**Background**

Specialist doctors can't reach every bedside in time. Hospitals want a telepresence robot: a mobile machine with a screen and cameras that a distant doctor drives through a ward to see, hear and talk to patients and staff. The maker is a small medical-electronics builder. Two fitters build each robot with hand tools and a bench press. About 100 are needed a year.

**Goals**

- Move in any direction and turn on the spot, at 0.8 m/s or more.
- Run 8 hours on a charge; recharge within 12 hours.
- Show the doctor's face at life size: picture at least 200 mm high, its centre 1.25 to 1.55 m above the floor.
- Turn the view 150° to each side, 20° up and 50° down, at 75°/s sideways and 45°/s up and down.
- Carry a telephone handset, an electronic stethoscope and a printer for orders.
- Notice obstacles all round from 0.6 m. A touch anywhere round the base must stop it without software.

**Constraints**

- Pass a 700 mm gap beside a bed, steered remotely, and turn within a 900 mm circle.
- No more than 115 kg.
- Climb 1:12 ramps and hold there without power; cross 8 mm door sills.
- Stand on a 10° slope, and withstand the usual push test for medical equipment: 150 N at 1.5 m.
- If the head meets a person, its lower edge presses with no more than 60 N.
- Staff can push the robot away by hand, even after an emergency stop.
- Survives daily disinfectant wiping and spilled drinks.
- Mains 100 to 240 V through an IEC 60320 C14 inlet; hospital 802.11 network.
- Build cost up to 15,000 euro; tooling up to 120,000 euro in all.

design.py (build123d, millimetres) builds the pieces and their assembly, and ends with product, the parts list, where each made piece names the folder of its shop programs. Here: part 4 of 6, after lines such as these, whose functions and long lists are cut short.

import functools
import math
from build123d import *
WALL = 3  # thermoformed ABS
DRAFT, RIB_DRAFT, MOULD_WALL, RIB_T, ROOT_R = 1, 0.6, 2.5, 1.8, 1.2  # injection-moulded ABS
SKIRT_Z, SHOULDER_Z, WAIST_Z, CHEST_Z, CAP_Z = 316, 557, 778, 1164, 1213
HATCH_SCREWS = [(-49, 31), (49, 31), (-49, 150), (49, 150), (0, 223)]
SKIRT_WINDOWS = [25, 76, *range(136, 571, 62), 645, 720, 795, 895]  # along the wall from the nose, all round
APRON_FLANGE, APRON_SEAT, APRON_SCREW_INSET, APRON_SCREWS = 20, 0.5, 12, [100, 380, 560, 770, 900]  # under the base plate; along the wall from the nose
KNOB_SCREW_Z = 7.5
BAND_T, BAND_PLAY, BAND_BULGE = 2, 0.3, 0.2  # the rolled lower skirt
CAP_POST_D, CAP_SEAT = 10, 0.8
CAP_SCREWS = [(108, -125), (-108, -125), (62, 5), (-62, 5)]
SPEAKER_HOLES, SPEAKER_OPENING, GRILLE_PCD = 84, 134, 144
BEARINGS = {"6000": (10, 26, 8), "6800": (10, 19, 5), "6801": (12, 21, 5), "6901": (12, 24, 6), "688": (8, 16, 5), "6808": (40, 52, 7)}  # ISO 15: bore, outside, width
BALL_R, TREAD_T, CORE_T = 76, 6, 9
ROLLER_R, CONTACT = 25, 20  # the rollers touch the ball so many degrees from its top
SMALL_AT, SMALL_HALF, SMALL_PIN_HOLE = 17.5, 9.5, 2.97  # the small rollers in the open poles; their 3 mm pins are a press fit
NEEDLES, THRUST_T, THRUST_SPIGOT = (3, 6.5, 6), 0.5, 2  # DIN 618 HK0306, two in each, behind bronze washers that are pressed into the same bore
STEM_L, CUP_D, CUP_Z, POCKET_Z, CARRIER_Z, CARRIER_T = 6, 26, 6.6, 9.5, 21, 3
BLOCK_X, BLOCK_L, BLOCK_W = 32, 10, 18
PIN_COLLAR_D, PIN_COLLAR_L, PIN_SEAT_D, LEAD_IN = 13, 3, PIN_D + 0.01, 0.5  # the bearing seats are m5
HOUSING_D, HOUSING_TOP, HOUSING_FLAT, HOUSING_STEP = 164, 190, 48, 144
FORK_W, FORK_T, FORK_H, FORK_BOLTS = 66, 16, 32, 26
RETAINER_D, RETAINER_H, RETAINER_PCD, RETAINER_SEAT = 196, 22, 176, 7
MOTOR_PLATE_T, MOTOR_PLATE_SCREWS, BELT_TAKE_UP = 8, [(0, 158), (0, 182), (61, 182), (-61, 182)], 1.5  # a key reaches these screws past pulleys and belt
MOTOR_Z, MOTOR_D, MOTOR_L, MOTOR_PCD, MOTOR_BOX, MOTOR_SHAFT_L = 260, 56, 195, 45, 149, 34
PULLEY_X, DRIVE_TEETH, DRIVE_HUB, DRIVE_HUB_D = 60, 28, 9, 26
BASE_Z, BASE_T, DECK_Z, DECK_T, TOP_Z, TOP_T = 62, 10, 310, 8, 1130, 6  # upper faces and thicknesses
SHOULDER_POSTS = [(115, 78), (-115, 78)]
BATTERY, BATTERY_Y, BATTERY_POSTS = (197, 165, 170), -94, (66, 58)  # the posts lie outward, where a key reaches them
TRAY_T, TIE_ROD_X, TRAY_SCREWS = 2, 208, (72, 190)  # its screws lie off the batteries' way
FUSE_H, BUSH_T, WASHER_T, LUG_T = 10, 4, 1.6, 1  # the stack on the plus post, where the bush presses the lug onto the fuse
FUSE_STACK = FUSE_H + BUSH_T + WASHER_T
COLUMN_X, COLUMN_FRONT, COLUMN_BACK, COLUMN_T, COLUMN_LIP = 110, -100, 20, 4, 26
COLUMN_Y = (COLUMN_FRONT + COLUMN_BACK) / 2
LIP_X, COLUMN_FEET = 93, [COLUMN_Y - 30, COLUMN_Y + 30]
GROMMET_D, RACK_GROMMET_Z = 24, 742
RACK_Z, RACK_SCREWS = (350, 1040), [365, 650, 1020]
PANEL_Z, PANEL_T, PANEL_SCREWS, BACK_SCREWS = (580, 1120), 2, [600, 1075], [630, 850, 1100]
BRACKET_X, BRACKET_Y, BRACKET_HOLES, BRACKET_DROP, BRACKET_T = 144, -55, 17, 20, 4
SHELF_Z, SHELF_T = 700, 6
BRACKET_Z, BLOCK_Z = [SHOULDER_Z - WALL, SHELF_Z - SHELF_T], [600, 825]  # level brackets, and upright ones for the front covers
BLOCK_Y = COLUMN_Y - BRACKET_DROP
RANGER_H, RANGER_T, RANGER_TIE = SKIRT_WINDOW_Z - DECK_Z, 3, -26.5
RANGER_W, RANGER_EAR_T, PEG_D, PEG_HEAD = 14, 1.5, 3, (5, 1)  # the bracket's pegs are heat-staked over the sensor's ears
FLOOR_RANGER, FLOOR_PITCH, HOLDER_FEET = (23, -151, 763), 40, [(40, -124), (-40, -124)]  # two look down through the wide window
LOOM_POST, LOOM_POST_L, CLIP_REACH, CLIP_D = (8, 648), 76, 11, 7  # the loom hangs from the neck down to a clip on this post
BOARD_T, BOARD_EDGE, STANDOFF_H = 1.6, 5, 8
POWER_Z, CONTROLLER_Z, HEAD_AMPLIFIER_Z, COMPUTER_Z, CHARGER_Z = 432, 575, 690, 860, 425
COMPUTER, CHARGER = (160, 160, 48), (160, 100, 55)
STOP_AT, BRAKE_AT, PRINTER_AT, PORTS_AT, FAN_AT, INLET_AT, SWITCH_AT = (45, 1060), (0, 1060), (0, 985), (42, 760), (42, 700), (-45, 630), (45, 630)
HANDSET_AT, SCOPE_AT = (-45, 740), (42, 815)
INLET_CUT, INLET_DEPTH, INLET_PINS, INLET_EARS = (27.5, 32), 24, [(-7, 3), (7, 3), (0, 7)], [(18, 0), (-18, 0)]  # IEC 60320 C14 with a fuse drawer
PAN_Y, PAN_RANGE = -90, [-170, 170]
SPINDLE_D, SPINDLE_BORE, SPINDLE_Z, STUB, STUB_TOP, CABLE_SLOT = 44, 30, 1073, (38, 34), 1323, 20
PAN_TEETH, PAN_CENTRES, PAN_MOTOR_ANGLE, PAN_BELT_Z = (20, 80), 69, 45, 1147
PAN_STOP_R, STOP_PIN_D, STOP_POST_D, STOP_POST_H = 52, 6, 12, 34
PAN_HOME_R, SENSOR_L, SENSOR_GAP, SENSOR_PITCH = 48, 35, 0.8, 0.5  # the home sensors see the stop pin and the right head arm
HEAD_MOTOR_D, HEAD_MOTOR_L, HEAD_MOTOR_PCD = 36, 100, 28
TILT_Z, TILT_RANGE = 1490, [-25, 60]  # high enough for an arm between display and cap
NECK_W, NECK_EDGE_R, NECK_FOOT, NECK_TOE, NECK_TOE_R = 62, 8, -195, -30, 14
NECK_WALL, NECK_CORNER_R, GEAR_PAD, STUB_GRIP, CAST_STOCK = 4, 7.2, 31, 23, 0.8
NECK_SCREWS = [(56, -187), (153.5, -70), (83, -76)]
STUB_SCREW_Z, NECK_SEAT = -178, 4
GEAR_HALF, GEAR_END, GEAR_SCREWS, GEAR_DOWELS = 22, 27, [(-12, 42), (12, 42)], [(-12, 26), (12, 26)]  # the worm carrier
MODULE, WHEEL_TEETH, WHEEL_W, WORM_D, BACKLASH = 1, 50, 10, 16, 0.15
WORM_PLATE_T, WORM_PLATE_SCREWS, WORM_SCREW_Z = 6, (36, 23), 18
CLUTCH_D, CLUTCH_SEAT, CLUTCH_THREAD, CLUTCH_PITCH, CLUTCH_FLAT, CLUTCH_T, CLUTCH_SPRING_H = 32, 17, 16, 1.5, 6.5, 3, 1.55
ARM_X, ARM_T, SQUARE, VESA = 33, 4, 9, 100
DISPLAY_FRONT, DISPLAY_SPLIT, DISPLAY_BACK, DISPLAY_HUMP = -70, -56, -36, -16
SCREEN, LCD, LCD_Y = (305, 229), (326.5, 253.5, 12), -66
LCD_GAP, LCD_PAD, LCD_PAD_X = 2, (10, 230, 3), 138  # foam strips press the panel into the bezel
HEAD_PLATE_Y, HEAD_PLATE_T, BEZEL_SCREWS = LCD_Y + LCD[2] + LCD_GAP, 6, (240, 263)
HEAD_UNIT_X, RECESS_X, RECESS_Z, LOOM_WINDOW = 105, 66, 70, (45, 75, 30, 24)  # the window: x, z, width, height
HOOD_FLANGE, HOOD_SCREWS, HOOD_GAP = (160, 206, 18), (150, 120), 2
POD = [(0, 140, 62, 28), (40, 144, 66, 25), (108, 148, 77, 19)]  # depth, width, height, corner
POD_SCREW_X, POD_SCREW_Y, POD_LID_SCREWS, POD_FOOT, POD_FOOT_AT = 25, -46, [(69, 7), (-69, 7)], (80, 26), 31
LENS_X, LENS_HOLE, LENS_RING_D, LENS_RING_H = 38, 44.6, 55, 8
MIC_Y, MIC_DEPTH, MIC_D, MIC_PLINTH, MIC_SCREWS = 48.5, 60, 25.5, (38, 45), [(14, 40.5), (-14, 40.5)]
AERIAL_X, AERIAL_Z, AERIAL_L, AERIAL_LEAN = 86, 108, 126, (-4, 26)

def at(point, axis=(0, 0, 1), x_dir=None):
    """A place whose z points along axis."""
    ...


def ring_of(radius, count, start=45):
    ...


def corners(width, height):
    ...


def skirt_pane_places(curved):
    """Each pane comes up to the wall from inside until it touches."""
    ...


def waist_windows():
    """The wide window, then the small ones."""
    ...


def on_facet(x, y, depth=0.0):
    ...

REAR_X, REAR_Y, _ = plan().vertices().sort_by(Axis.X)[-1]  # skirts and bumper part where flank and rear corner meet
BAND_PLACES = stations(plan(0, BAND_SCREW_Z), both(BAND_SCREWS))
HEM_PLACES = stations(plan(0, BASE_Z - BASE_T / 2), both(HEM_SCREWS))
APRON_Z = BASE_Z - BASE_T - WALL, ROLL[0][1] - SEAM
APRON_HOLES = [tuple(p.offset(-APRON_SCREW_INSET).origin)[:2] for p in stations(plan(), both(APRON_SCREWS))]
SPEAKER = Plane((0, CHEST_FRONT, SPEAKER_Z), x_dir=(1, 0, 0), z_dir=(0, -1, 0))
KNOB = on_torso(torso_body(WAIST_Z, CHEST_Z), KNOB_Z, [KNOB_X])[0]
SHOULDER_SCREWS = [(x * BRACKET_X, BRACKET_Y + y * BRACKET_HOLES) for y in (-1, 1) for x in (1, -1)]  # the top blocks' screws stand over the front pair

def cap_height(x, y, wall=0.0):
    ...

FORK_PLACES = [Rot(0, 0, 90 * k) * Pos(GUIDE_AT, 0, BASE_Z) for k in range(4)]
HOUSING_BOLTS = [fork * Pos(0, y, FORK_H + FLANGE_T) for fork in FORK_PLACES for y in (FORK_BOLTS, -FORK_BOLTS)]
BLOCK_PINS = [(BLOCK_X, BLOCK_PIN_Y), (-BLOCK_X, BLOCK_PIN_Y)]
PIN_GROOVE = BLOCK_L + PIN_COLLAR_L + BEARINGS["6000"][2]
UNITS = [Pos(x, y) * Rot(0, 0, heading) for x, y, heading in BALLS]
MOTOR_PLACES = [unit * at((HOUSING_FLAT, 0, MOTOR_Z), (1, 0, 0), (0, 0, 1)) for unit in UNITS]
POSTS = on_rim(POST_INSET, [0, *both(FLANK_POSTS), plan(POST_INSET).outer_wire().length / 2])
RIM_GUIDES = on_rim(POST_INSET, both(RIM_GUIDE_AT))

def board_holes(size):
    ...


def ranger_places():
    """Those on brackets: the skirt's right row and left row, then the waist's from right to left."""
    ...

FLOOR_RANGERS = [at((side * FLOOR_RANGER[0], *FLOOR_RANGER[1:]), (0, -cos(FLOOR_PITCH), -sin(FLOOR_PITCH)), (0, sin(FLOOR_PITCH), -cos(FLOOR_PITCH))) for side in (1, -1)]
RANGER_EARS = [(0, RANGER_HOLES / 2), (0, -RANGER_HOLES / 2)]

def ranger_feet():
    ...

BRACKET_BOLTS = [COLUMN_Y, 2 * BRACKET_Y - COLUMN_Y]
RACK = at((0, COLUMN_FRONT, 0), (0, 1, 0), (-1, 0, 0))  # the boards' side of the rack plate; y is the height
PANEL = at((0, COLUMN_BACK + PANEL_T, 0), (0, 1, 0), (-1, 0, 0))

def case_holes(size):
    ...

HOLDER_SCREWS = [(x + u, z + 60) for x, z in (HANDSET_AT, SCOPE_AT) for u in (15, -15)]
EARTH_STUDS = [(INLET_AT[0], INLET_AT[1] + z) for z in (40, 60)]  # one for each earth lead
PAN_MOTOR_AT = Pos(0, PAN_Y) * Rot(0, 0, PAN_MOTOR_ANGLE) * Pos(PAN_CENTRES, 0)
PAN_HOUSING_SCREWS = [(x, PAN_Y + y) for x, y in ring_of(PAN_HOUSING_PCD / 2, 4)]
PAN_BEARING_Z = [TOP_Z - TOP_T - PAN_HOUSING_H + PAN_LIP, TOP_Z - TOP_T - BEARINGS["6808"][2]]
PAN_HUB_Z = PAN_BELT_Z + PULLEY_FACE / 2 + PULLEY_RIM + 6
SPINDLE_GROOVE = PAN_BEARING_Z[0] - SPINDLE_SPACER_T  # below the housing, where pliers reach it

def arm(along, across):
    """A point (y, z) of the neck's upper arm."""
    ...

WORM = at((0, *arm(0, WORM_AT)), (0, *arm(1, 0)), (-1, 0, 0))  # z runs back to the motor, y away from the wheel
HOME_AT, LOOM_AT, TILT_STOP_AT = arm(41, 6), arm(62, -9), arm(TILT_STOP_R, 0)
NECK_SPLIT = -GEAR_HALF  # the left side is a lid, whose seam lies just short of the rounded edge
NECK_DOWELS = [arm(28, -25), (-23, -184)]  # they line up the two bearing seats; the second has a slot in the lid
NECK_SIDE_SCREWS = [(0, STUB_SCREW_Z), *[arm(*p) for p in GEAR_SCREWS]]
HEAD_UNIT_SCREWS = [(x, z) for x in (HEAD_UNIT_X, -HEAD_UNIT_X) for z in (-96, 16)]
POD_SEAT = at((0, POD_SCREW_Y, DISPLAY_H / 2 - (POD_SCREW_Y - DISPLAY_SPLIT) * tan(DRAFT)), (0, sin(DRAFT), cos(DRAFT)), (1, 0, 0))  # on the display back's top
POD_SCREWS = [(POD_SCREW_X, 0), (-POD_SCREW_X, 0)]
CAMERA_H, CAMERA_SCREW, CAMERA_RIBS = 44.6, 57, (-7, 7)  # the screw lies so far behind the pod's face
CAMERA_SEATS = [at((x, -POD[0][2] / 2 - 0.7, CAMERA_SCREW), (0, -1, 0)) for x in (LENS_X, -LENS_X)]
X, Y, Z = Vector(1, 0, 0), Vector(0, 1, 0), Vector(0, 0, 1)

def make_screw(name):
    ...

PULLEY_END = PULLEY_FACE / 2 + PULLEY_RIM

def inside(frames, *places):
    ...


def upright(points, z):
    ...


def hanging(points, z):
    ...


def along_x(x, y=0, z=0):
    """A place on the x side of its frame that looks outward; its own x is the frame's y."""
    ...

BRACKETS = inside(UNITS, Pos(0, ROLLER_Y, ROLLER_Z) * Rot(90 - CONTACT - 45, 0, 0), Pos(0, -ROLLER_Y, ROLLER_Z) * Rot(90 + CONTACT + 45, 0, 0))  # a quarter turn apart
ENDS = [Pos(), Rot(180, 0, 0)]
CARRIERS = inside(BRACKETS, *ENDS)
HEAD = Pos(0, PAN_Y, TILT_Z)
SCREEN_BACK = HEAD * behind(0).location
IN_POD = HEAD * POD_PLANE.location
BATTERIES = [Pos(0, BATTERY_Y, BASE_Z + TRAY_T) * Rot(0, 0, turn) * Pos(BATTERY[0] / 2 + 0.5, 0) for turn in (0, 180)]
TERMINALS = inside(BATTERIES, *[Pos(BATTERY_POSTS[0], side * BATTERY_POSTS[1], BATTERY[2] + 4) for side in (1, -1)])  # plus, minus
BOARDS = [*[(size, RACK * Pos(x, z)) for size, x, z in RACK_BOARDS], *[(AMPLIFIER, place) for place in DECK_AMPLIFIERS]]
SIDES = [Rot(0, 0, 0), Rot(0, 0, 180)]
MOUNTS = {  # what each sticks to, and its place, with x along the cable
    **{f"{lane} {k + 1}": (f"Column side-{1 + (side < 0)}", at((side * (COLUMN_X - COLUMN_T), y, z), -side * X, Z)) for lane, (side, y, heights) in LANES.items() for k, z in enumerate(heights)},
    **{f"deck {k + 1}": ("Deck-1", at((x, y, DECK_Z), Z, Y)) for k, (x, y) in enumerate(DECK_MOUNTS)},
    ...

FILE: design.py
@functools.cache
def places():
    forks, rangers, pan, worm = inside(UNITS, *FORK_PLACES), ranger_places(), Pos(0, PAN_Y), HEAD * WORM
    low, belt_x, battery_top = 2 * len(SKIRT_WINDOWS), PULLEY_X + PULLEY_END, BASE_Z + TRAY_T + BATTERY[2]
    pulleys = inside(BRACKETS, along_x(belt_x)) + inside(MOTOR_PLACES, Pos(0, 0, belt_x - HOUSING_FLAT))
    side_brackets = [Pos(0, BRACKET_Y, z) * side * Pos(COLUMN_X, 0) for z in BRACKET_Z for side in SIDES]
    side_brackets += [Pos(0, BLOCK_Y, z) * Rot(90, 0, 0) * side * Pos(COLUMN_X, 0) for z in BLOCK_Z for side in SIDES]
    blocks = [at((x, BLOCK_Y, z), Y) for z in BLOCK_Z for x in (BRACKET_X, -BRACKET_X)]
    small_rollers, pins = inside(CARRIERS, at((0, 0, SMALL_AT), Y)), inside(BRACKETS, along_x(BLOCK_X - BLOCK_L / 2), along_x(BLOCK_L / 2 - BLOCK_X))
    standoffs = [place * Pos(*p) for size, place in BOARDS for p in board_holes(size)]
    boards = [place * Pos(0, 0, STANDOFF_H) for _, place in BOARDS]
    computer, charger = RACK * Pos(0, COMPUTER_Z), RACK * Pos(0, CHARGER_Z, -3) * Rot(0, 180, 0)
    pan_motor, tilt_motor = PAN_MOTOR_AT * Pos(0, 0, TOP_Z - TOP_T), worm * Pos(0, 0, GEAR_END + WORM_PLATE_T) * Rot(0, 180, 0)
    pinion = PAN_MOTOR_AT * Pos(0, 0, PAN_BELT_Z) * Rot(180, 0, 0)
    tilt_pin = HEAD * at((0, 0, 0), (1, 0, 0), (0, 0, 1))
    aerials = [SCREEN_BACK * Pos(x, AERIAL_Z, DISPLAY_HUMP) * Rot(0, 0, lean) for x, lean in zip((AERIAL_X, -AERIAL_X), AERIAL_LEAN)]
    rods = [(x, BATTERY_Y) for x in (TIE_ROD_X, -TIE_ROD_X)]
    feet = [(x, y) for x in (LIP_X, -LIP_X) for y in COLUMN_FEET]
    knob, loom_clip = KNOB.location * Rot(0, 0, 180), RACK * Pos(*LOOM_POST, LOOM_POST_L)
    wide, *small = waist_windows()

    def on_lips(heights):
        return [(x, z) for x in (LIP_X, -LIP_X) for z in heights]

    table = {
        "Base plate": [Pos(0, 0, BASE_Z - BASE_T)],
        "Apron screw": hanging(APRON_HOLES, APRON_Z[0] + APRON_SEAT),
        "Ball core": inside(UNITS, Pos(0, 0, BALL_R) * Rot(0, 90, 0)),
        "Ball tread": inside(UNITS, Pos(0, 0, BALL_R) * Rot(0, 90, 0)),
        "Retainer": inside(UNITS, Pos(0, 0, BASE_Z - BASE_T)),
        "Retainer screw": inside(UNITS, *hanging(ring_of(RETAINER_PCD / 2, 4), BASE_Z - BASE_T - RETAINER_SEAT)),
        "Fork": forks,
        "Fork dowel": inside(forks, Pos(0, 0, FORK_H - 6)),
        "Guide roller": inside(forks, at((0, 0, BALL_R - BASE_Z), (0, 1, 0))),
        "Guide pin": inside(forks, at((0, -22.5, BALL_R - BASE_Z), (0, 1, 0))),
        "Ball housing": UNITS,
        "Housing bolt": inside(UNITS, *HOUSING_BOLTS),
        "Motor plate": inside(UNITS, along_x(HOUSING_FLAT)),
        "Motor plate screw": inside(UNITS, *[along_x(HOUSING_FLAT + MOTOR_PLATE_T, y, z) for y, z in MOTOR_PLATE_SCREWS]),
        "Drive motor": MOTOR_PLACES,
        "Drive motor shaft": MOTOR_PLACES,
        "Drive motor screw": inside(MOTOR_PLACES, *upright(ring_of(MOTOR_PCD / 2, 4), MOTOR_PLATE_T)),
        "Drive pulley": pulleys,
        "Pulley pin": inside(pulleys, along_x(DRIVE_HUB_D / 2, 0, PULLEY_END + DRIVE_HUB / 2)),
        "Drive belt": inside(UNITS, along_x(belt_x)),
        "Main roller": BRACKETS,
        "Roller bearing": inside(CARRIERS, Pos(0, 0, 1)),
        "Roller carrier": CARRIERS,
        "Carrier dowel": inside(BRACKETS, Pos(0, 0, -8)),
        "Small roller": small_rollers,
        "Needle bearing": inside(small_rollers, *[end * Pos(0, 0, SMALL_HALF - THRUST_SPIGOT - NEEDLES[2] - 0.3) for end in ENDS]),
        "Thrust washer": inside(small_rollers, *[end * Pos(0, 0, SMALL_HALF) for end in ENDS]),
        "Small roller pin": inside(CARRIERS, at((0, -CUP_D / 2, SMALL_AT), (0, 1, 0))),
        "End block": inside(BRACKETS, Pos(BLOCK_X, 0), Pos(-BLOCK_X, 0)),
        "Carrier screw": inside(CARRIERS, *upright([(BLOCK_X, 0), (-BLOCK_X, 0)], CARRIER_Z + CARRIER_T)),
        "Block pin": inside(CARRIERS, *upright(BLOCK_PINS, CARRIER_Z + CARRIER_T)),
        "Cross pin": inside(BRACKETS, *[at((x, BLOCK_W / 2, 0), (0, 1, 0)) for x in (BLOCK_X, -BLOCK_X)]),
        "Drive pin": pins[::2],
        "Idler pin": pins[1::2],
        "Bracket bearing": inside(pins, Pos(0, 0, BLOCK_L + PIN_COLLAR_L)),
        "Pin circlip": inside(pins, Pos(0, 0, PIN_GROOVE + 0.05)),
        "Battery tray": [Pos(0, BATTERY_Y, BASE_Z)],
        "Tray screw": inside([Pos(0, BATTERY_Y)], *upright(corners(*TRAY_SCREWS), BASE_Z + TRAY_T)),
        "Battery": BATTERIES,
        "Main fuse": TERMINALS[:1],
        "Fuse bush": inside(TERMINALS[:1], Pos(0, 0, FUSE_H)),
        "Fuse washer": inside(TERMINALS[:1], Pos(0, 0, FUSE_H + BUSH_T)),
        "Fuse bolt": inside(TERMINALS[:1], Pos(0, 0, FUSE_STACK)),
        "Fuse boot": TERMINALS[:1],
        "Terminal boot": TERMINALS[1:],
        "Terminal bolt": inside(TERMINALS[1:], Pos(0, 0, LUG_T)),
        "Tie rod": upright(rods, BASE_Z - BASE_T + 200),
        "Battery bar": [Pos(0, BATTERY_Y, battery_top)],
        "Tie rod nut": upright(rods, battery_top + 4),
        "Deck post": upright(POSTS, BASE_Z) + upright(SHOULDER_POSTS, DECK_Z),
        "Post bolt": hanging(POSTS, BASE_Z - BASE_T),
        "Rim guide": upright(RIM_GUIDES, DECK_Z),
        "Deck screw": upright(POSTS, DECK_Z),
        "Shoulder post screw": hanging(SHOULDER_POSTS, DECK_Z - DECK_T) + upright(SHOULDER_POSTS, SHOULDER_Z + 1.6),
        "Shoulder washer": upright(SHOULDER_POSTS, SHOULDER_Z),
        "Column side": [Pos(0, COLUMN_Y, DECK_Z) * side * Pos(COLUMN_X, 0) for side in SIDES],
        "Column screw": upright(feet, DECK_Z + COLUMN_T),
        "Top plate screw": upright(feet, TOP_Z),
        "Side bracket": side_brackets,
        "Side bracket screw": inside(side_brackets, *[along_x(BRACKET_T, y - BRACKET_Y, -BRACKET_DROP) for y in BRACKET_BOLTS]),
        "Rack plate": [RACK],
        "Rack grommet": [RACK * Pos(0, RACK_GROMMET_Z)],
        "Loom post": [RACK * Pos(*LOOM_POST)],
        "Loom clip": [loom_clip],
        "Loom screw": [loom_clip * Pos(0, 0, 2), *inside([RACK], *hanging([LOOM_POST], -3))],
        "Tie mount": [place for _, place in MOUNTS.values()],
        "Rack screw": inside([RACK], *hanging(on_lips(RACK_SCREWS), -3)),
        "Standoff": standoffs,
        "Board screw": inside(standoffs, Pos(0, 0, STANDOFF_H + BOARD_T)),
        "Power board": boards[:1],
        "Controller board": boards[1:2],
        "Amplifier board": boards[2:],
        "Computer": [computer],
        "Charger": [charger],
        "Case screw": inside([computer], *upright(case_holes(COMPUTER), 2)) + inside([charger], *upright(case_holes(CHARGER), 2)),
        "Ranger": rangers[:low],
        "Waist ranger": rangers[low:low + 3] + FLOOR_RANGERS + rangers[low + 3:],
        "Holder screw": inside(FLOOR_RANGERS, *upright(RANGER_EARS, RANGER_EAR_T)),
        "Ranger bracket": rangers,
        "Ranger foot screw": ranger_feet() + upright(HOLDER_FEET, SHELF_Z + RANGER_T),
        "Sensor shelf": [Pos(0, 0, SHELF_Z - SHELF_T)],
        "Shelf screw": upright(SHOULDER_SCREWS, SHELF_Z),
        "Skirt screw": [p.offset(BAND_BULGE).location for p in BAND_PLACES + HEM_PLACES],
        "Shoulder screw": upright(SHOULDER_SCREWS, SHOULDER_Z),
        "Hatch screw": [on_facet(x, y) for x, y in HATCH_SCREWS],
        "Window": [p.offset(-WALL).location for p in small],
        "Skirt window": skirt_pane_places(curved=False),
        "Corner window": skirt_pane_places(curved=True),
        "Wide window": [wide.offset(-WALL - 0.8).location],
        "Block insert": blocks,
        "Block screw": inside(blocks, Pos(0, 0, BRACKET_T)) + upright(SHOULDER_SCREWS[:2], TOP_Z + 6),
        "Speaker ring": [SPEAKER.location],
        "Grille": [SPEAKER.offset(12).location],
        "Speaker": [SPEAKER.offset(-8).location],
        "Speaker screw": inside([SPEAKER.location], *hanging(corners(SPEAKER_HOLES, SPEAKER_HOLES), -9)),
        "Ring screw": inside([SPEAKER.location], *hanging(ring_of(GRILLE_PCD / 2, 2, 90), -WALL - 0.02)),
        "Volume encoder": [KNOB.location],
        "Volume shaft": [knob],
        "Volume nut": [KNOB.offset(0.05).location],
        "Knob": [knob * Pos(0, 0, 0.8)],
        "Knob screw": [knob * along_x(1.5 + 10, 0, 0.8 + KNOB_SCREW_Z)],
        "Service panel": [PANEL],
        "Panel screw": inside([PANEL], *upright(on_lips(PANEL_SCREWS), 0)),
        "Back screw": inside([PANEL], *upright(on_lips(BACK_SCREWS), WALL + 0.05)),
        "Stop button": [PANEL * Pos(*STOP_AT)],
        "Stop button nut": [PANEL * Pos(*STOP_AT, -PANEL_T - 6)],
        "Printer": [PANEL * Pos(*PRINTER_AT)],
        "Port module": [PANEL * Pos(*PORTS_AT)],
        "Mains inlet": [PANEL * Pos(*INLET_AT)],
        "Main switch": [PANEL * Pos(*SWITCH_AT)],
        "Brake switch": [PANEL * Pos(*BRAKE_AT)],
        "Inlet screw": inside([PANEL * Pos(*INLET_AT)], *upright(INLET_EARS, 3)),
        "Inlet nut": inside([PANEL * Pos(*INLET_AT)], *hanging(INLET_EARS, -PANEL_T)),
        "Earth lock washer": inside([PANEL], *hanging(EARTH_STUDS, -PANEL_T)),
        "Earth screw": inside([PANEL], *upright(EARTH_STUDS, 0)),
        "Earth nut": inside([PANEL], *hanging(EARTH_STUDS, -PANEL_T - 0.5 - LUG_T)),
        "Fan": [PANEL * Pos(*FAN_AT, -PANEL_T)],
        "Fan screw": inside([PANEL * Pos(*FAN_AT)], *upright(corners(50, 50), 0)),
        "Holster": [PANEL * Pos(*HANDSET_AT)],
        "Scope holster": [PANEL * Pos(*SCOPE_AT)],
        "Holster screw": inside([PANEL], *upright(HOLDER_SCREWS, 3)),
        "Handset": [PANEL * Pos(*HANDSET_AT) * Pos(0, 3, 6)],
        "Stethoscope": [PANEL * Pos(*SCOPE_AT) * Pos(0, 3, 6)],
        "Top plate": [Pos(0, 0, TOP_Z - TOP_T)],
        "Cap post": upright(CAP_SCREWS, TOP_Z),
        "Cap post screw": hanging(CAP_SCREWS, TOP_Z - TOP_T),
        "Cap screw": [Pos(x, y, cap_height(x, y) - CAP_SEAT) for x, y in CAP_SCREWS],
        "Pan housing": [pan * Pos(0, 0, TOP_Z - TOP_T)],
        "Pan housing screw": upright(PAN_HOUSING_SCREWS, TOP_Z),
        "Pan bearing": [pan * Pos(0, 0, z) for z in PAN_BEARING_Z],
        "Pan spacer": [pan * Pos(0, 0, PAN_BEARING_Z[0] + BEARINGS["6808"][2])],
        "Pan spindle": [pan],
        "Cable liner": [pan],
        "Neck collar": [pan],
        "Spindle spacer": [pan * Pos(0, 0, SPINDLE_GROOVE)],
        "Spindle ring": [pan * Pos(0, 0, SPINDLE_GROOVE - 1.8)],
        "Pan wheel": [pan * Pos(0, 0, PAN_BELT_Z)],
        "Pan stop pin": [pan * along_x(SPINDLE_BORE / 2 + 40, 0, PAN_HUB_Z) * Rot(0, 0, 90)],
        "Pan stop post": [pan * Pos(-PAN_STOP_R, 0, TOP_Z)],
        "Stop post screw": [pan * Pos(-PAN_STOP_R, 0, TOP_Z + STOP_POST_H)],
        "Home sensor": [pan * Pos(PAN_HOME_R, 0, PAN_HUB_Z - STOP_PIN_D / 2 - SENSOR_GAP - SENSOR_L), HEAD * along_x(ARM_X - SENSOR_GAP - SENSOR_L, *HOME_AT) * Rot(0, 180, 0)],
        "Sensor nut": [pan * Pos(PAN_HOME_R, 0, TOP_Z), HEAD * along_x(NECK_W / 2 - NECK_WALL, *HOME_AT) * Rot(0, 180, 0)],
        "Pan motor": [pan_motor],
        "Pan motor shaft": [pan_motor],
        "Pan pinion": [pinion],
        "Pan belt": [pan * Pos(0, 0, PAN_BELT_Z) * Rot(0, 0, PAN_MOTOR_ANGLE)],
        "Head motor screw": inside([pan_motor], *upright(ring_of(HEAD_MOTOR_PCD / 2, 4), TOP_T)) + inside([tilt_motor], *upright(ring_of(HEAD_MOTOR_PCD / 2, 4, 0), WORM_PLATE_T - 2)),
        "Head set screw": [pinion * along_x(2.5 + 4, 0, PULLEY_END + 3.5), worm * at((0, 2.5 + 4, WORM_SCREW_Z), (0, 1, 0))],
        "Neck screw": inside([HEAD], *[along_x(NECK_SEAT - NECK_W / 2, y, z) for y, z in NECK_SCREWS]),
        "Neck side screw": inside([HEAD], *[along_x(side * (NECK_W / 2 - NECK_SEAT), y, z) for side in (1, -1) for y, z in NECK_SIDE_SCREWS]),
        "Neck dowel": inside([HEAD], *[at((NECK_SPLIT - 4, y, z), X) for y, z in NECK_DOWELS]),
        "Gear dowel": inside([HEAD], *[along_x(NECK_W / 2 - 16, *arm(*p)) for p in GEAR_DOWELS]),
        "Tilt stop pin": inside([HEAD], *[along_x(side * (ARM_X + ARM_T - 14), *TILT_STOP_AT) for side in (1, -1)]),
        "Worm carrier": [worm],
        "Worm": [worm],
        "Worm nose bearing": [worm * Pos(0, 0, -25)],
        "Worm tail bearing": [worm * Pos(0, 0, GEAR_END - BEARINGS["6801"][2])],
        "Worm motor plate": [worm * Pos(0, 0, GEAR_END)],
        "Worm plate screw": inside([worm], *upright(corners(*WORM_PLATE_SCREWS), GEAR_END + WORM_PLATE_T)),
        "Tilt motor": [tilt_motor * Rot(0, 0, 45)],
        "Tilt motor shaft": [tilt_motor * Rot(0, 0, 90)],
        "Tilt pin": [tilt_pin],
        "Worm wheel": [tilt_pin],
        "Clutch washer": [tilt_pin * Pos(0, 0, WHEEL_W / 2)],
        "Clutch spring": [tilt_pin * Pos(0, 0, WHEEL_W / 2 + CLUTCH_T)],
        "Clutch nut": [tilt_pin * Pos(0, 0, WHEEL_W / 2 + CLUTCH_T + CLUTCH_SPRING_H)],
        "Tilt bearing": inside([HEAD], along_x(GEAR_HALF), along_x(-GEAR_HALF)),
        "Arm washer": inside([HEAD], along_x(ARM_X + ARM_T), along_x(-ARM_X - ARM_T)),
        "Arm screw": inside([HEAD], along_x(ARM_X + ARM_T + 1.2), along_x(-ARM_X - ARM_T - 1.2)),
        "Hood screw": inside([SCREEN_BACK], *upright(corners(*HOOD_SCREWS), DISPLAY_HUMP + MOULD_WALL)),
        "LCD panel": [SCREEN_BACK * Pos(0, 0, LCD_Y)],
        "Head plate": [SCREEN_BACK * Pos(0, 0, HEAD_PLATE_Y)],
        "LCD pad": inside([SCREEN_BACK], *upright([(LCD_PAD_X, 0), (-LCD_PAD_X, 0)], HEAD_PLATE_Y)),
        "Display sleeve": inside([SCREEN_BACK], *upright(corners(VESA, VESA), HEAD_PLATE_Y + HEAD_PLATE_T)),
        "LCD controller": [SCREEN_BACK * Pos(HEAD_UNIT_X, 0, HEAD_PLATE_Y + HEAD_PLATE_T)],
        "Radio hub": [SCREEN_BACK * Pos(-HEAD_UNIT_X, 0, HEAD_PLATE_Y + HEAD_PLATE_T)],
        "Head unit screw": inside([SCREEN_BACK], *upright(HEAD_UNIT_SCREWS, HEAD_PLATE_Y + HEAD_PLATE_T + 3)),
        "Bezel screw": inside([SCREEN_BACK], *upright(corners(*BEZEL_SCREWS), HEAD_PLATE_Y + HEAD_PLATE_T + 4)),
        "Display screw": inside([SCREEN_BACK], *upright(corners(VESA, VESA), DISPLAY_BACK + ARM_T)),
        "Grommet": [HEAD * along_x(NECK_W / 2, *LOOM_AT)],
        "Aerial socket": aerials,
        "Aerial nut": aerials,
        "Aerial": aerials,
        "Camera pod": [IN_POD],
        "Pod insert": inside([HEAD * POD_SEAT], *hanging(POD_SCREWS, 0)),
        "Pod screw": inside([HEAD * POD_SEAT], *hanging(POD_SCREWS, -WALL)),
        "Zoom camera": [IN_POD * Pos(LENS_X, 0)],
        "Wide camera": [IN_POD * Pos(-LENS_X, 0)],
        "Wide lens": [IN_POD * Pos(-LENS_X, 0, -0.3)],
        "Lens ring": [IN_POD * Pos(LENS_X, 0) * Rot(180, 0, 0)],
        "Camera screw": inside([IN_POD], *CAMERA_SEATS),
        "Microphone": [IN_POD * Pos(0, MIC_Y, MIC_DEPTH - 10)],
        "Microphone screw": inside([IN_POD], *hanging(MIC_SCREWS, MIC_DEPTH)),
        "Pod lid": [IN_POD * Pos(0, 0, POD[-1][0])],
        "Pod lid screw": inside([IN_POD], *upright(POD_LID_SCREWS, POD[-1][0] + 2)),
    }
    table |= dict.fromkeys(["Neck right", "Neck left", "Head arm right", "Head arm left", "Bezel", "Display back", "Tilt hood"], [HEAD])
    return table | {f"{name} {ring}": table[name] for name in BEARING_SIZES for ring in ("inner", "outer")}


def copies(name, piece):
    """All copies of a piece; those that aren't in the table are drawn in place."""
    return [place * piece for place in places().get(name, [Location()])]


def screws(name):
    return copies(name, make_screw(SCREWS[name]))


BEARING_SIZES = {"Roller bearing": "6800", "Bracket bearing": "6000", "Pan bearing": "6808", "Worm nose bearing": "688", "Worm tail bearing": "6801", "Tilt bearing": "6901"}
SCREWS = {  # machine screws in drives, frame, neck and head go in with medium threadlocker
    "Apron screw": "ISO7380 M4x12", "Retainer screw": "ISO4762 M5x16", "Housing bolt": "ISO4762 M6x50", "Motor plate screw": "ISO7380 M5x16", "Drive motor screw": "ISO7380 M5x16",
    "Carrier screw": "ISO4762 M4x10", "Tray screw": "ISO7380 M5x10", "Fuse bolt": "ISO4017 M6x25",
    "Terminal bolt": "ISO4017 M6x12", "Tie rod": "ROD M6x200", "Post bolt": "ISO10642 M6x20", "Deck screw": "ISO7380 M6x20", "Column screw": "ISO7380 M5x12",
    "Shoulder post screw": "ISO7380 M6x20", "Top plate screw": "ISO7380 M4x10", "Ring screw": "TAPPING 2.9x9.5", "Knob screw": "ISO4026 M3x10",
    "Side bracket screw": "ISO7380 M4x8", "Rack screw": "ISO7380 M4x8", "Board screw": "ISO7380 M3x6", "Case screw": "ISO7380 M3x5",
    "Ranger foot screw": "ISO7380 M4x8", "Shelf screw": "ISO10642 M4x10", "Skirt screw": "ISO7380 M4x10", "Shoulder screw": "ISO7380 M4x8", "Hatch screw": "ISO7380 M3x8",
    "Block screw": "ISO7380 M4x12", "Speaker screw": "TAPPING 3.5x9.5", "Panel screw": "ISO7380 M4x8", "Back screw": "ISO7380 M4x10", "Earth screw": "ISO7380 M4x10",
    "Fan screw": "ISO7380 M4x12", "Holster screw": "ISO7380 M3x6", "Cap post screw": "ISO7380 M4x12", "Cap screw": "ISO7380 M4x10", "Pan housing screw": "ISO7380 M5x16",
    "Stop post screw": "ISO4762 M6x40", "Head motor screw": "ISO7380 M3x10", "Head set screw": "ISO4026 M3x4", "Neck screw": "ISO4762 M4x12",
    "Neck side screw": "ISO4762 M4x12", "Worm plate screw": "ISO4762 M3x12", "Arm screw": "ISO7380 M5x10", "Hood screw": "TAPPING 2.9x9.5", "Head unit screw": "ISO7380 M3x8",
    "Bezel screw": "TAPPING 3.5x19", "Display screw": "ISO7380 M4x20", "Pod screw": "ISO4762 M3x8", "Camera screw": "ISO7380 M4x16", "Pod lid screw": "TAPPING 2.9x9.5",
    "Holder screw": "TAPPING 2.9x9.5", "Inlet screw": "ISO7380 M3x10", "Loom screw": "ISO7380 M4x10", "Microphone screw": "TAPPING 2.2x6.5",
}
BRIGHT_SCREWS = ["Hatch screw", "Skirt screw", "Neck screw", "Neck side screw", "Earth screw"]


# ---- The product
def every(*names):
    return [f"{name}-{k + 1}" for name in names for k in range(len(places().get(name, [0])))]


def share(k, parts, *names):
    """The k-th of so many equal shares of each piece's copies."""
    return [copy for name in names for all_of in [every(name)] for copy in all_of[k * len(all_of) // parts:(k + 1) * len(all_of) // parts]]


def place_of(copy):
    name, _, number = copy.rpartition("-")
    return places().get(name, [Location()])[int(number) - 1]

def toward(side, name):
    """A piece's copies before (-1) or behind (1) the skirts' seam."""
    return [copy for copy in every(name) if (place_of(copy).position.Y - REAR_Y) * side > 0]


def mounts_on(*hosts):
    return [copy for copy, (host, _) in zip(every("Tie mount"), MOUNTS.values()) if host.startswith(hosts)]


def spot(place, x=0, y=0, z=0):
    return [round(v, 3) for v in (place * Pos(x, y, z)).position]


def way(place, x=0, y=0, z=1):
    return [round(v, 6) for v in ((place * Pos(x, y, z)).position - place.position).normalized()]


def put(names, direction=(0, 0, 1), travel=60):
    return [{"put": [names] if isinstance(names, str) else names, "from": list(direction), "travel": travel}]


def lead(names, *moves):
    """Copies that come in by several moves, given from their place outward."""
    return [{"put": [names] if isinstance(names, str) else names, "path": [list(move) for move in moves]}]


def fit(names, side=1, travel=None):
    """Copies that come in along their own axes, one step for each direction."""
    steps = {}
    for name in [names] if isinstance(names, str) else names:
        length = float(SCREWS.get(name.rpartition("-")[0], "x40").split("x")[1]) + 2
        steps.setdefault((tuple(round(v, 5) + 0 for v in way(place_of(name), z=side)), travel or length), []).append(name)
    return [step for (direction, length), group in steps.items() for step in put(group, direction, length)]


def rings(name, number):
    return [f"{name} inner-{number}", f"{name} outer-{number}"]


def group(name, *steps):
    return [{"group": name, "steps": [step for some in steps for step in some]}]


def thread(d, pitch, start, end, male=False):
    return {"male": male, "d": d, "pitch": pitch, "from": list(start), "to": list(end)}


def bought(name, material, finish, grams, *threads):
    return {"bought": name, "material": material, "finish": finish, "grams": grams} | ({"threads": list(threads)} if threads else {})


def hinge(name, on, copy, **more):
    return {"name": name, "type": "hinge", "on": on, "moves": name, "at": spot(place_of(copy)), "axis": way(place_of(copy))} | more


BLUE, BLACK, ALUMINIUM = "#42607f paint", "#17181a paint", "aluminium 6061-T6"
MADE = [  # material, finish, pieces
    ("ABS", BLUE, ["Upper skirt", "Upper skirt rear", "Shoulder plate", "Hatch", "Waist cover", "Chest cover", "Back cover", "Cap"]),
    ("aluminium 5052-H32", BLUE, ["Lower skirt front", "Lower skirt rear"]),
    ("aluminium 5052-H32", "#17181a anodised", ["Hatch frame"]),
    ("PA12", "grey plastic", [f"{level} block {side}" for level in ("Waist", "Chest", "Top") for side in ("right", "left")] + ["Waist lap", "Ranger holder", "Cable liner"]),
    ("acrylic", "#0d0b12 plastic", ["Skirt window", "Corner window", "Window", "Wide window"]),
    ("foam", "#1d1d1e plastic", ["Bumper front", "Bumper rear"]),
    ("ABS", "#08080a paint", ["Bumper apron front", "Bumper apron rear"]),  # high gloss
    ("PA12", BLACK, ["Holster", "Scope holster", "Neck collar"]),
    ("ABS", "#17181a plastic", ["Bezel", "Display back", "Tilt hood", "Camera pod", "Speaker ring", "Pod lid", "Cap floor", "Shoulder strap", "Shoulder kerb", "Ranger bracket"]),
    ("steel DC01", BLACK, ["Grille"]),
    ("stainless steel 304", "steel", ["Service panel"]),  # bare, so that earth studs and fixing screws bear on metal
    ("structural steel S355", BLACK, ["Head arm right", "Head arm left", "Battery bar"]),
    ("steel DC01", "zinc steel", ["Battery tray", "Rack plate"]),
    ("structural steel S355", "zinc steel", ["Column side", "Side bracket"]),
    (ALUMINIUM, "aluminium", ["Base plate", "Fork", "Ball housing", "Motor plate", "Deck post", "Deck", "Sensor shelf", "Top plate", "Cap post", "Pan housing", "Pan spacer", "Worm carrier", "Worm motor plate", "Head plate",
                              "Loom post", "Spindle spacer"]),
    ("aluminium A356", BLACK, ["Neck right", "Neck left"]),
    (ALUMINIUM, "#6e7074 paint", ["Lens ring"]),
    ("acetal (POM)", "black plastic", ["Retainer", "Guide roller"]),
    ("PA6", "white plastic", ["Ball core"]),
    ("rubber", "dark grey plastic", ["Ball tread"]),  # urethane rubber of Shore 95 A, cast and cured round the core
    ("alloy steel 42CrMo4", "steel", ["Main roller", "Small roller"]),
    ("steel C45", "steel", ["Drive pin", "Idler pin", "Worm", "Tilt pin", "Clutch washer", "Pan spindle"]),
    ("free-cutting steel 11SMnPb30", "zinc steel", ["Roller carrier", "End block"]),
    ("phosphor bronze", "bronze", ["Worm wheel", "Thrust washer"]),
    ("phenolic laminate", "brown plastic", ["Fuse bush"]),
    ("FR4", "green plastic", ["Amplifier board", "Power board", "Controller board"]),
]
DRIVE_MOTOR = "planetary gear motor 56 mm, 24 V, 150 W, 350 rpm, 2.8 N m at 6 A, 5.6 N m peak, 100-line encoder, spring-applied brake holding 2.8 N m at the output, shaft cross-drilled 3"
PAN_MOTOR = "planetary gear motor 36 mm, 24 V, 20 W, 110 rpm, 1.5 N m, encoder, 6 mm shaft"
TILT_MOTOR = "planetary gear motor 36 mm, 24 V, 20 W, 450 rpm, 0.4 N m, encoder, 6 mm shaft"
VOLUME = "rotary encoder 16 mm, 24 detents, M7 bushing, 6 mm flatted shaft"
STOP = "emergency stop button 22 mm, 40 mm head, twist release, 1 NC"
SEALING_TAPE = "self-adhesive EPDM sealing strip 16 x 1.5"


def bought_pieces():
    head_motor = [thread(3, 0.5, (x, y, 0), (x, y, -7)) for x, y in ring_of(HEAD_MOTOR_PCD / 2, 4)]
    return {
        "Drive motor": bought(DRIVE_MOTOR, "steel", "black paint", 2150, *[thread(5, 0.8, (x, y, 0), (x, y, -10)) for x, y in ring_of(MOTOR_PCD / 2, 4)]),
        "Drive motor shaft": bought(DRIVE_MOTOR, "steel", "steel", 35),
        "Pan motor": bought(PAN_MOTOR, "steel", "zinc steel", 380, *head_motor),
        "Pan motor shaft": bought(PAN_MOTOR, "steel", "steel", 10),
        "Tilt motor": bought(TILT_MOTOR, "steel", "zinc steel", 360, *head_motor),
        "Tilt motor shaft": bought(TILT_MOTOR, "steel", "steel", 10),
        "Drive pulley": bought("timing pulley HTD 5M, 28 teeth, 9 mm belt, bored 10 and cross-drilled 3 to order", "aluminium", "aluminium", 58),
        "Pan pinion": bought("timing pulley HTD 3M, 20 teeth, short hub with one set screw, bore 6", "aluminium", "aluminium", 11, thread(3, 0.5, (3, 0, PULLEY_END + 3.5), (7, 0, PULLEY_END + 3.5))),
        "Pan wheel": bought("timing pulley HTD 3M, 80 teeth, 9 mm belt, bored 44 and cross-drilled 6 to order", "aluminium", "aluminium", 150),
        "Drive belt": bought("timing belt round-tooth 5 mm, 9 wide, endless, 400 long, 80 teeth", "rubber", "black rubber", 12) | {"flexible": True},
        "Pan belt": bought("timing belt round-tooth 3 mm, 9 wide, endless, 300 long, 100 teeth", "rubber", "black rubber", 7) | {"flexible": True},
        "Guide pin": {"bought": "ISO2338 6x45"},  # captive between the housing bolts
        "Carrier dowel": {"bought": "ISO2338 4x16"},
        "Fork dowel": {"bought": "ISO2338 4x12"},
        "Neck dowel": {"bought": "ISO2338 4x12"},
        "Gear dowel": {"bought": "ISO2338 4x16"},
        "Tilt stop pin": {"bought": "ISO2338 6x14"},
        "Needle bearing": bought("drawn cup needle bearing HK0306, 3 x 6.5 x 6, greased for life", "steel", "steel", 1),
        "Block pin": bought("slotted spring pin ISO 8752 2 x 10, heavy duty, 2.82 kN", "spring steel", "blackened steel", 0.15),
        "Cross pin": bought("slotted spring pin ISO 8752 3 x 18, heavy duty, 6.32 kN", "spring steel", "blackened steel", 0.6),
        "Pulley pin": bought("slotted spring pin ISO 8752 3 x 26, heavy duty, 6.32 kN", "spring steel", "blackened steel", 0.9),
        "Clutch spring": bought("disc spring DIN 2093 B 31.5 x 16.3 x 1.25, free height 2.15, 1750 N as fitted", "spring steel", "blackened steel", 5.5),
        "Clutch nut": {"bought": "ISO4035 M16x1.5"},  # set to the slip torque, with threadlocker
        "Inlet nut": {"bought": "ISO4032 M3"},
        "Block insert": {"bought": "INSERT M4x8"},
        "Fuse washer": {"bought": "ISO7089 M6"},
        "Display sleeve": bought("knurled compression limiter 7 x 4.3 x 10", "steel", "zinc steel", 1.9),
        "LCD pad": bought("self-adhesive foam strip 10 x 3, 230 long", "foam", "black rubber", 1.5),
        "Side seal right": bought(f"{SEALING_TAPE}, right side, 600 long", "rubber EPDM", "black rubber", 15),
        "Side seal left": bought(f"{SEALING_TAPE}, left side, 600 long", "rubber EPDM", "black rubber", 15),
        "Cap seal": bought(f"{SEALING_TAPE}, 500 long", "rubber EPDM", "black rubber", 13),
        "Foot seal": bought(f"{SEALING_TAPE}, 260 long", "rubber EPDM", "black rubber", 7),
        "Bumper switch front": bought("ribbon contact strip 16 x 3, 1240 long, 1 NO, 8k2 end resistor, with leads", "rubber", "black rubber", 80),
        "Bumper switch rear": bought("ribbon contact strip 16 x 3, 700 long, 1 NO, 8k2 end resistor, with leads", "rubber", "black rubber", 45),
        "Fuse boot": bought("insulating boot for a battery post fuse", "rubber", "red plastic", 18),
        "Terminal boot": bought("insulating boot for an M6 battery terminal", "rubber", "black rubber", 4),
        "Loom clip": bought("cushioned P-clip 7 mm, M4", "steel", "black rubber", 4),
        "Pin circlip": bought("shaft circlip DIN 471 10 x 1, groove 9.6 x 1.1", "spring steel", "blackened steel", 0.43) | {"flexible": True},
        "Small roller pin": bought("hardened and ground dowel pin 3 h6 x 26, steel, 60 HRC", "steel", "steel", 1.4),  # captive in the main roller
        "Pan stop pin": bought("slotted spring pin ISO 8752 6 x 40, heavy duty, 26.04 kN", "spring steel", "blackened steel", 5.3),
        "Rim guide": bought("hexagon standoff M6 x 10, male and female", "aluminium", "aluminium", 2.5, thread(6, 1, (0, 0, 0), (0, 0, -DECK_T), True)),
        "Earth nut": {"bought": "ISO4032 M4"},
        "Tie rod nut": {"bought": "ISO7040 M6"},
        "Sensor nut": {"bought": "ISO4035 M5x0.5"},
        "Pod insert": {"bought": "INSERT M3x6"},
        "Shoulder washer": bought("large washer ISO 7093 M6", "steel", "zinc steel", 2.8),
        "Arm washer": bought("large washer ISO 7093 M5", "steel", "zinc steel", 1.5),
        "Earth lock washer": bought("serrated lock washer DIN 6798 M4", "spring steel", "zinc steel", 0.2),
        "Spindle ring": bought("shaft circlip DIN 471 40 x 1.75, groove 37.5 x 1.85", "spring steel", "blackened steel", 6) | {"flexible": True},
        "Pan stop post": bought("spacer sleeve 12 x 6.4 x 34", "steel", "zinc steel", 22),
        "Pan bearing inner": bought("ball bearing 6808-2RS, 40 x 52 x 7", "steel", "steel", 14),
        "Pan bearing outer": bought("ball bearing 6808-2RS, 40 x 52 x 7", "steel", "steel", 19),
        "Standoff": bought("hexagon standoff M3 x 8, male and female", "brass", "brass", 1.5, thread(3, 0.5, (0, 0, 0), (0, 0, -5), True), thread(3, 0.5, (0, 0, STANDOFF_H), (0, 0, 2))),
        "Battery": bought("sealed lead-acid battery 12 V 45 Ah, 197 x 165 x 170, M6 posts", "ABS", "dark grey plastic", 14000,
                          *[thread(6, 1, (BATTERY_POSTS[0], y, BATTERY[2] + 4), (BATTERY_POSTS[0], y, BATTERY[2] - 9)) for y in (BATTERY_POSTS[1], -BATTERY_POSTS[1])]),
        "Main fuse": bought("battery post fuse 58 V 40 A", "ceramic", "white plastic", 15),
        "Charger": bought("enclosed medical three-stage battery charger 100-240 V to 29.8 V 5 A, float 27.8 V, separate 30 V 4 A load output, IEC 60601, with mains fuses", "aluminium", "aluminium", 1100),
        "Computer": bought("embedded computer 12 V 30 W with disc, video, 1.5 A USB ports, two 12 V outlets fused at 2 A, serial port and 10 W audio amplifier", "aluminium", "dark grey paint", 1400),
        "Ranger": bought("infrared range sensor Sharp GP2Y0A21, 100 to 800 mm, 5 V 30 mA", "ABS", "black plastic", 3.6),
        "Waist ranger": bought("infrared range sensor Sharp GP2Y0A02, 200 to 1500 mm, 5 V 33 mA", "ABS", "black plastic", 5),
        "Home sensor": bought("inductive proximity sensor M5 x 0.5, 35 long, range 1.5 mm, 5 V, NPN", "stainless steel", "steel", 6, thread(5, SENSOR_PITCH, (0, 0, 0), (0, 0, SENSOR_L), True)),
        "Speaker": bought("4 inch speech loudspeaker with a square frame, 8 ohm, 15 W", "steel", "black paint", 380),
        "Volume encoder": bought(VOLUME, "zinc", "zinc steel", 7, thread(7, 0.75, (0, 0, -3), (0, 0, 4), True)),
        "Volume shaft": bought(VOLUME, "aluminium", "aluminium", 2),
        "Knob": bought("fluted control knob 28 x 14 for a 6 mm shaft, brass bush tapped M3", "ABS", "#17181a plastic", 10, thread(3, 0.5, (3, 0, KNOB_SCREW_Z), (13, 0, KNOB_SCREW_Z))),
        "Volume nut": bought("panel nut M7 x 0.75", "steel", "zinc steel", 1, thread(7, 0.75, (0, 0, 0), (0, 0, 2))),
        "Stop button": bought(STOP, "PA6", "red plastic", 45, thread(22, 1.5, (0, 0, -13), (0, 0, -0.5), True)),
        "Stop button nut": bought("ring nut M22 x 1.5", "PA6", "grey plastic", 4, thread(22, 1.5, (0, 0, 0), (0, 0, 6))),
        "Printer": bought("snap-in thermal panel printer 58 mm, USB, 5 V 1.5 A", "ABS", "light grey plastic", 180),
        "Port module": bought("snap-in USB port module with two video inputs, handset and stethoscope jacks, 5 V 0.4 A", "ABS", "black plastic", 60),
        "Mains inlet": bought("screw-flange IEC 60320 C14 inlet 250 V 10 A with a 5 x 20 fuse, T 5 A", "PA6", "black plastic", 17),
        "Main switch": bought("snap-in rocker switch 19 x 13, 30 V 10 A", "PA6", "black plastic", 5),
        "Brake switch": bought("snap-in momentary rocker switch 19 x 13, 30 V 10 A, 1 NO", "PA6", "black plastic", 5),
        "Fan": bought("fan 60 x 15, 12 V 1.2 W, M4 inserts", "PBT", "black plastic", 45, *[thread(4, 0.7, (x, y, 0), (x, y, -15)) for x, y in corners(50, 50)]),
        "Handset": bought("telephone handset with cord", "ABS", "black plastic", 160),
        "Stethoscope": bought("digital stethoscope chestpiece with cord", "ABS", "grey plastic", 120),
        "LCD panel": bought("15 inch XGA LCD module 326.5 x 253.5 x 12, LVDS, 12 V 10 W", "glass", "#dfe8f0 plastic", 1100),
        "LCD controller": bought("enclosed LCD controller, HDMI to LVDS, 12 V 2 W", "aluminium", "aluminium", 130),
        "Radio hub": bought("self-powered USB hub with 802.11g radio and microphone input, 12 V 2 W, with its own 5 V 2 A converter for the ports", "aluminium", "aluminium", 130),
        "Zoom camera": bought("USB block camera, 10 x optical zoom, 30 frames a second, 5 V 0.4 A", "aluminium", "#101014 plastic", 170, thread(4, 0.7, (0, -CAMERA_H / 2, CAMERA_SCREW), (0, 10 - CAMERA_H / 2, CAMERA_SCREW))),
        "Wide camera": bought("USB block camera, M37 filter thread, 30 frames a second, 5 V 0.3 A", "aluminium", "#101014 plastic", 140,
                              thread(4, 0.7, (0, -CAMERA_H / 2, CAMERA_SCREW), (0, 10 - CAMERA_H / 2, CAMERA_SCREW)), thread(37, 0.75, (0, 0, -0.3), (0, 0, 5))),
        "Wide lens": bought("slim wide-angle front lens 0.7 x, M37", "glass", "#101014 plastic", 20, thread(37, 0.75, (0, 0, 0), (0, 0, 4), True)),
        "Microphone": bought("directional electret microphone 20 x 28", "aluminium", "black paint", 12),
        "Aerial socket": bought("RP-SMA bulkhead socket with pigtail", "brass", "brass", 4, thread(6.35, 0.706, (0, 0, -WALL), (0, 0, 8), True)),
        "Aerial nut": bought("SMA panel nut 1/4-36", "brass", "brass", 0.4, thread(6.35, 0.706, (0, 0, 0), (0, 0, 2))),
        "Aerial": bought("swivel whip aerial 2.4 GHz, RP-SMA", "ABS", "black plastic", 12, thread(6.35, 0.706, (0, 0, 2), (0, 0, 9))),
        "Grommet": bought("split cable grommet, bore 6.4, for a hole of 24 in 4 mm", "rubber", "black rubber", 4),
        "Rack grommet": bought("rubber grommet, bore 16, for a hole of 24 in 3 mm", "rubber", "black rubber", 3),
        "Tie mount": bought("self-adhesive cable tie mount 19 x 19", "PA6", "black plastic", 0.7),
    }


def mechanism():
    """Bodies, joints and couples."""
    bodies, joints, couples = {"frame": ["Base plate-1"]}, [], []
    for k, side in enumerate(DRIVES):
        ball, motor = f"{side} ball", f"{side} motor"
        bodies[ball] = share(k, 3, "Ball core", "Ball tread")
        bodies[motor] = [f"Drive motor shaft-{k + 1}", *share(6 + k, 9, "Drive pulley", "Pulley pin")]
        joints += [hinge(ball, "frame", bodies[ball][1]), hinge(motor, "frame", bodies[motor][0])]
        for n in (2 * k, 2 * k + 1):
            bracket, roller = f"bracket {n + 1}", f"main roller {n + 1}"
            bodies[bracket] = share(n, 6, "Drive pin", "Idler pin", "Roller carrier", "Carrier dowel", "Small roller pin", "End block", "Carrier screw", "Cross pin", "Pin circlip", "Block pin",
                                    "Bracket bearing inner", "Roller bearing inner") + share(n, 9, "Drive pulley", "Pulley pin")
            bodies[roller] = share(n, 6, "Main roller", "Roller bearing outer")
            joints += [hinge(bracket, "frame", bodies[bracket][0]), hinge(roller, bracket, bodies[roller][0])]
            couples.append({"follows": bracket, "drive": ball, "friction": True, "ratio": -BALL_R / ROLLER_R, "between": [bodies[roller][0], bodies[ball][1]]})
        # The one belt drives both brackets
        couples.append({"follows": motor, "drive": f"bracket {2 * k + 1}", "between": [f"Drive pulley-{7 + k}", f"Drive pulley-{2 * k + 1}"], "belt": f"Drive belt-{k + 1}"})
    for k in range(12):
        for name, on in (("Small roller", f"bracket {k // 2 + 1}"), ("Guide roller", "frame")):
            bodies[f"{name.lower()} {k + 1}"] = [f"{name}-{k + 1}"]
            joints.append(hinge(f"{name.lower()} {k + 1}", on, f"{name}-{k + 1}"))
        bodies[f"small roller {k + 1}"] += share(k, 12, "Needle bearing", "Thrust washer")
    bodies |= {
        "neck": every("Pan spindle", "Pan bearing inner", "Spindle ring", "Pan wheel", "Pan stop pin", "Grommet", "Neck right", "Neck left", "Neck screw", "Neck side screw", "Worm carrier",
                      "Worm nose bearing outer", "Worm tail bearing outer", "Worm motor plate", "Worm plate screw", "Tilt motor", "Tilt bearing outer") + share(1, 2, "Home sensor", "Sensor nut", "Head motor screw")
        + every("Cable liner", "Neck collar", "Spindle spacer", "Neck dowel", "Gear dowel", "Tilt stop pin") + mounts_on("Neck"),
        "head": every("Tilt pin", "Worm wheel", "Tilt bearing inner", "Head arm right", "Head arm left", "Arm washer", "Arm screw", "Tilt hood", "Hood screw", "Bezel", "LCD panel",
                      "Head plate", "LCD controller", "Radio hub", "Head unit screw", "Display back", "Bezel screw", "Display screw", "Aerial socket", "Aerial nut", "Aerial", "Camera pod",
                      "Pod insert", "Pod screw", "Zoom camera", "Wide camera", "Wide lens", "Lens ring", "Camera screw", "Microphone", "Microphone screw", "Pod lid", "Pod lid screw",
                      "Clutch washer", "Clutch spring", "Clutch nut", "LCD pad", "Display sleeve") + mounts_on("Head"),
        "pan motor": ["Pan motor shaft-1", "Pan pinion-1", "Head set screw-1"],
        "worm": every("Worm", "Tilt motor shaft", "Worm nose bearing inner", "Worm tail bearing inner") + ["Head set screw-2"],
        "volume": every("Volume shaft", "Knob", "Knob screw"),
    }
    joints += [hinge("pan", "frame", "Pan wheel-1", moves="neck", range=PAN_RANGE), hinge("tilt", "neck", "Tilt pin-1", moves="head", range=TILT_RANGE),
               hinge("pan motor", "frame", "Pan motor shaft-1"), hinge("worm", "neck", "Worm-1"), hinge("volume", "frame", "Volume shaft-1", holds_by=["Volume encoder-1", "Volume shaft-1"])]
    couples += [{"follows": "pan motor", "drive": "pan", "between": ["Pan pinion-1", "Pan wheel-1"], "belt": "Pan belt-1"},
                {"follows": "worm", "drive": "tilt", "ratio": WHEEL_TEETH, "between": ["Worm-1", "Worm wheel-1"]}]
    return {"bodies": bodies, "joints": joints, "couples": couples}


DRIVES = ["front", "right", "left"]
COVER_BLOCKS = [f"{level} block {side}" for level in ("Waist", "Chest") for side in ("right", "left")]


def joins():
    def pairs(small, large, how):
        inner, outer = every(small), every(large)
        return [[copy, outer[k * len(outer) // len(inner)], how] for k, copy in enumerate(inner)]

    # Dowels and bearing rings are pressed in with retaining compound
    pressed = [("Guide pin", "Fork"), ("Small roller pin", "Roller carrier"), ("Carrier dowel", "Roller carrier"), ("Roller bearing outer", "Main roller"), ("Block pin", "Roller carrier"),
               ("Bracket bearing outer", "Ball housing"), ("Pan bearing outer", "Pan housing"), ("Pan bearing inner", "Pan spindle"), ("Worm nose bearing outer", "Worm carrier"),
               ("Worm tail bearing outer", "Worm carrier"), ("Worm nose bearing inner", "Worm"), ("Worm tail bearing inner", "Worm"), ("Tilt bearing inner", "Tilt pin"),
               ("Needle bearing", "Small roller"), ("Fork dowel", "Fork"), ("Neck dowel", "Neck right"), ("Gear dowel", "Neck right"), ("Fuse boot", "Fuse bolt"), ("Terminal boot", "Terminal bolt"),
               ("Thrust washer", "Small roller"), ("Cross pin", "End block"), ("Pulley pin", "Drive pulley"), ("Pan stop pin", "Pan spindle"), ("Pan stop pin", "Pan wheel"),
               ("Display sleeve", "Display back"), ("Pod insert", "Camera pod")]  # the knurled inserts are melted in
    bonded = [("Hatch frame", "Upper skirt"), ("Cap floor", "Cap"), ("Shoulder strap", "Upper skirt rear"), ("Shoulder plate", "Shoulder strap"), ("Window", "Waist cover"),
              ("Wide window", "Waist cover"), ("Grille", "Speaker ring"), ("Lens ring", "Camera pod"), ("Microphone", "Camera pod"), ("Cable liner", "Pan spindle"), ("LCD pad", "Head plate"),
              ("Shoulder kerb", "Upper skirt"), ("Waist lap", "Waist cover"), ("Cap seal", "Chest cover"), ("Side seal right", "Back cover"), ("Side seal left", "Back cover"), ("Foot seal", "Back cover"),
              ("Bumper front", "Lower skirt front"), ("Bumper rear", "Lower skirt rear"), ("Corner window", "Upper skirt rear"), ("Roller bearing inner", "Roller carrier"),
              *[(f"{level} block {side}", cover) for level, cover in (("Waist", "Waist cover"), ("Chest", "Chest cover"), ("Top", "Chest cover")) for side in ("right", "left")]]
    snapped = [(name, "Service panel") for name in ("Printer", "Port module", "Main switch", "Brake switch")] + [("Grommet", "Neck right"), ("Rack grommet", "Rack plate"), ("Spindle ring", "Pan spindle")]
    moulded = [("Ball tread", "Ball core"), ("Bumper front", "Bumper switch front"), ("Bumper rear", "Bumper switch rear")]
    pins, blocks, waist = [f"{name} pin-{n}" for n in range(1, 7) for name in ("Drive", "Idler")], every(*COVER_BLOCKS), every("Waist ranger")
    return [*[join for how, some in (("press", pressed), ("glue", bonded), ("snap", snapped), ("overmould", moulded)) for pair in some for join in pairs(*pair, how)],
            *[[copy, host, "glue"] for side, host in ((-1, "Upper skirt-1"), (1, "Upper skirt rear-1")) for copy in toward(side, "Skirt window")],
            *[[copy, host, "glue"] for copy, (host, _) in zip(every("Tie mount"), MOUNTS.values())],
            *[[copy, pin, "snap"] for copy, pin in zip(every("Pin circlip"), pins)], *[[copy, block, "press"] for copy, block in zip(every("Block insert"), blocks)],
            *[[copy, half, "press"] for name in ("Tilt bearing outer", "Tilt stop pin") for copy, half in zip(every(name), every("Neck right", "Neck left"))],
            *[[copy, pin, "press"] for name in ("Bracket bearing inner", "Cross pin") for copy, pin in zip(every(name), pins)],
            *[[copy, shaft, "press"] for copy, shaft in zip(every("Pulley pin"), every("Drive pin", "Drive motor shaft"))],
            *[[copy, block, "press"] for n in range(6) for copy, block in zip(share(n, 6, "Block pin"), 2 * share(n, 6, "End block"))],
            *[[bracket, ranger, "stake"] for bracket, ranger in zip(every("Ranger bracket"), every("Ranger") + waist[:3] + waist[5:])],
            ["Handset-1", "Holster-1", "rests"], ["Stethoscope-1", "Scope holster-1", "rests"]]


def roller_steps(n):
    """One transmission roller in its bracket, on the bench."""
    top, bottom, up, down = 2 * n + 1, 2 * n + 2, way(BRACKETS[n]), way(BRACKETS[n], z=-1)
    carriers = [group(f"small roller {k}", put(f"Small roller-{k}"), fit(share(k - 1, 12, "Needle bearing"), travel=10), fit(share(k - 1, 12, "Thrust washer"), travel=10))
                + group(f"carrier {k}", put(f"Roller carrier-{k}"), put(f"Carrier dowel-{n + 1}", down) * (k == top), put(f"@small roller {k}", way(CARRIERS[k - 1])), fit(f"Small roller pin-{k}"))
                for k in (top, bottom)]
    pins = [group(f"pin {k}", put(f"{name}-{n + 1}"), fit(rings("Bracket bearing", k), travel=50), fit(f"Pin circlip-{k}")) for k, name in ((top, "Drive pin"), (bottom, "Idler pin"))]
    return carriers[0] + carriers[1] + pins[0] + pins[1] + group(
        f"roller {n + 1}", put(f"Main roller-{n + 1}"), fit(rings("Roller bearing", top)), fit(rings("Roller bearing", bottom)), put(f"@carrier {bottom}", down),
        put(share(n, 6, "End block"), up), fit(share(bottom - 1, 12, "Carrier screw")), put(f"@carrier {top}", up), fit(share(top - 1, 12, "Carrier screw")), fit(share(n, 6, "Block pin"), travel=12))
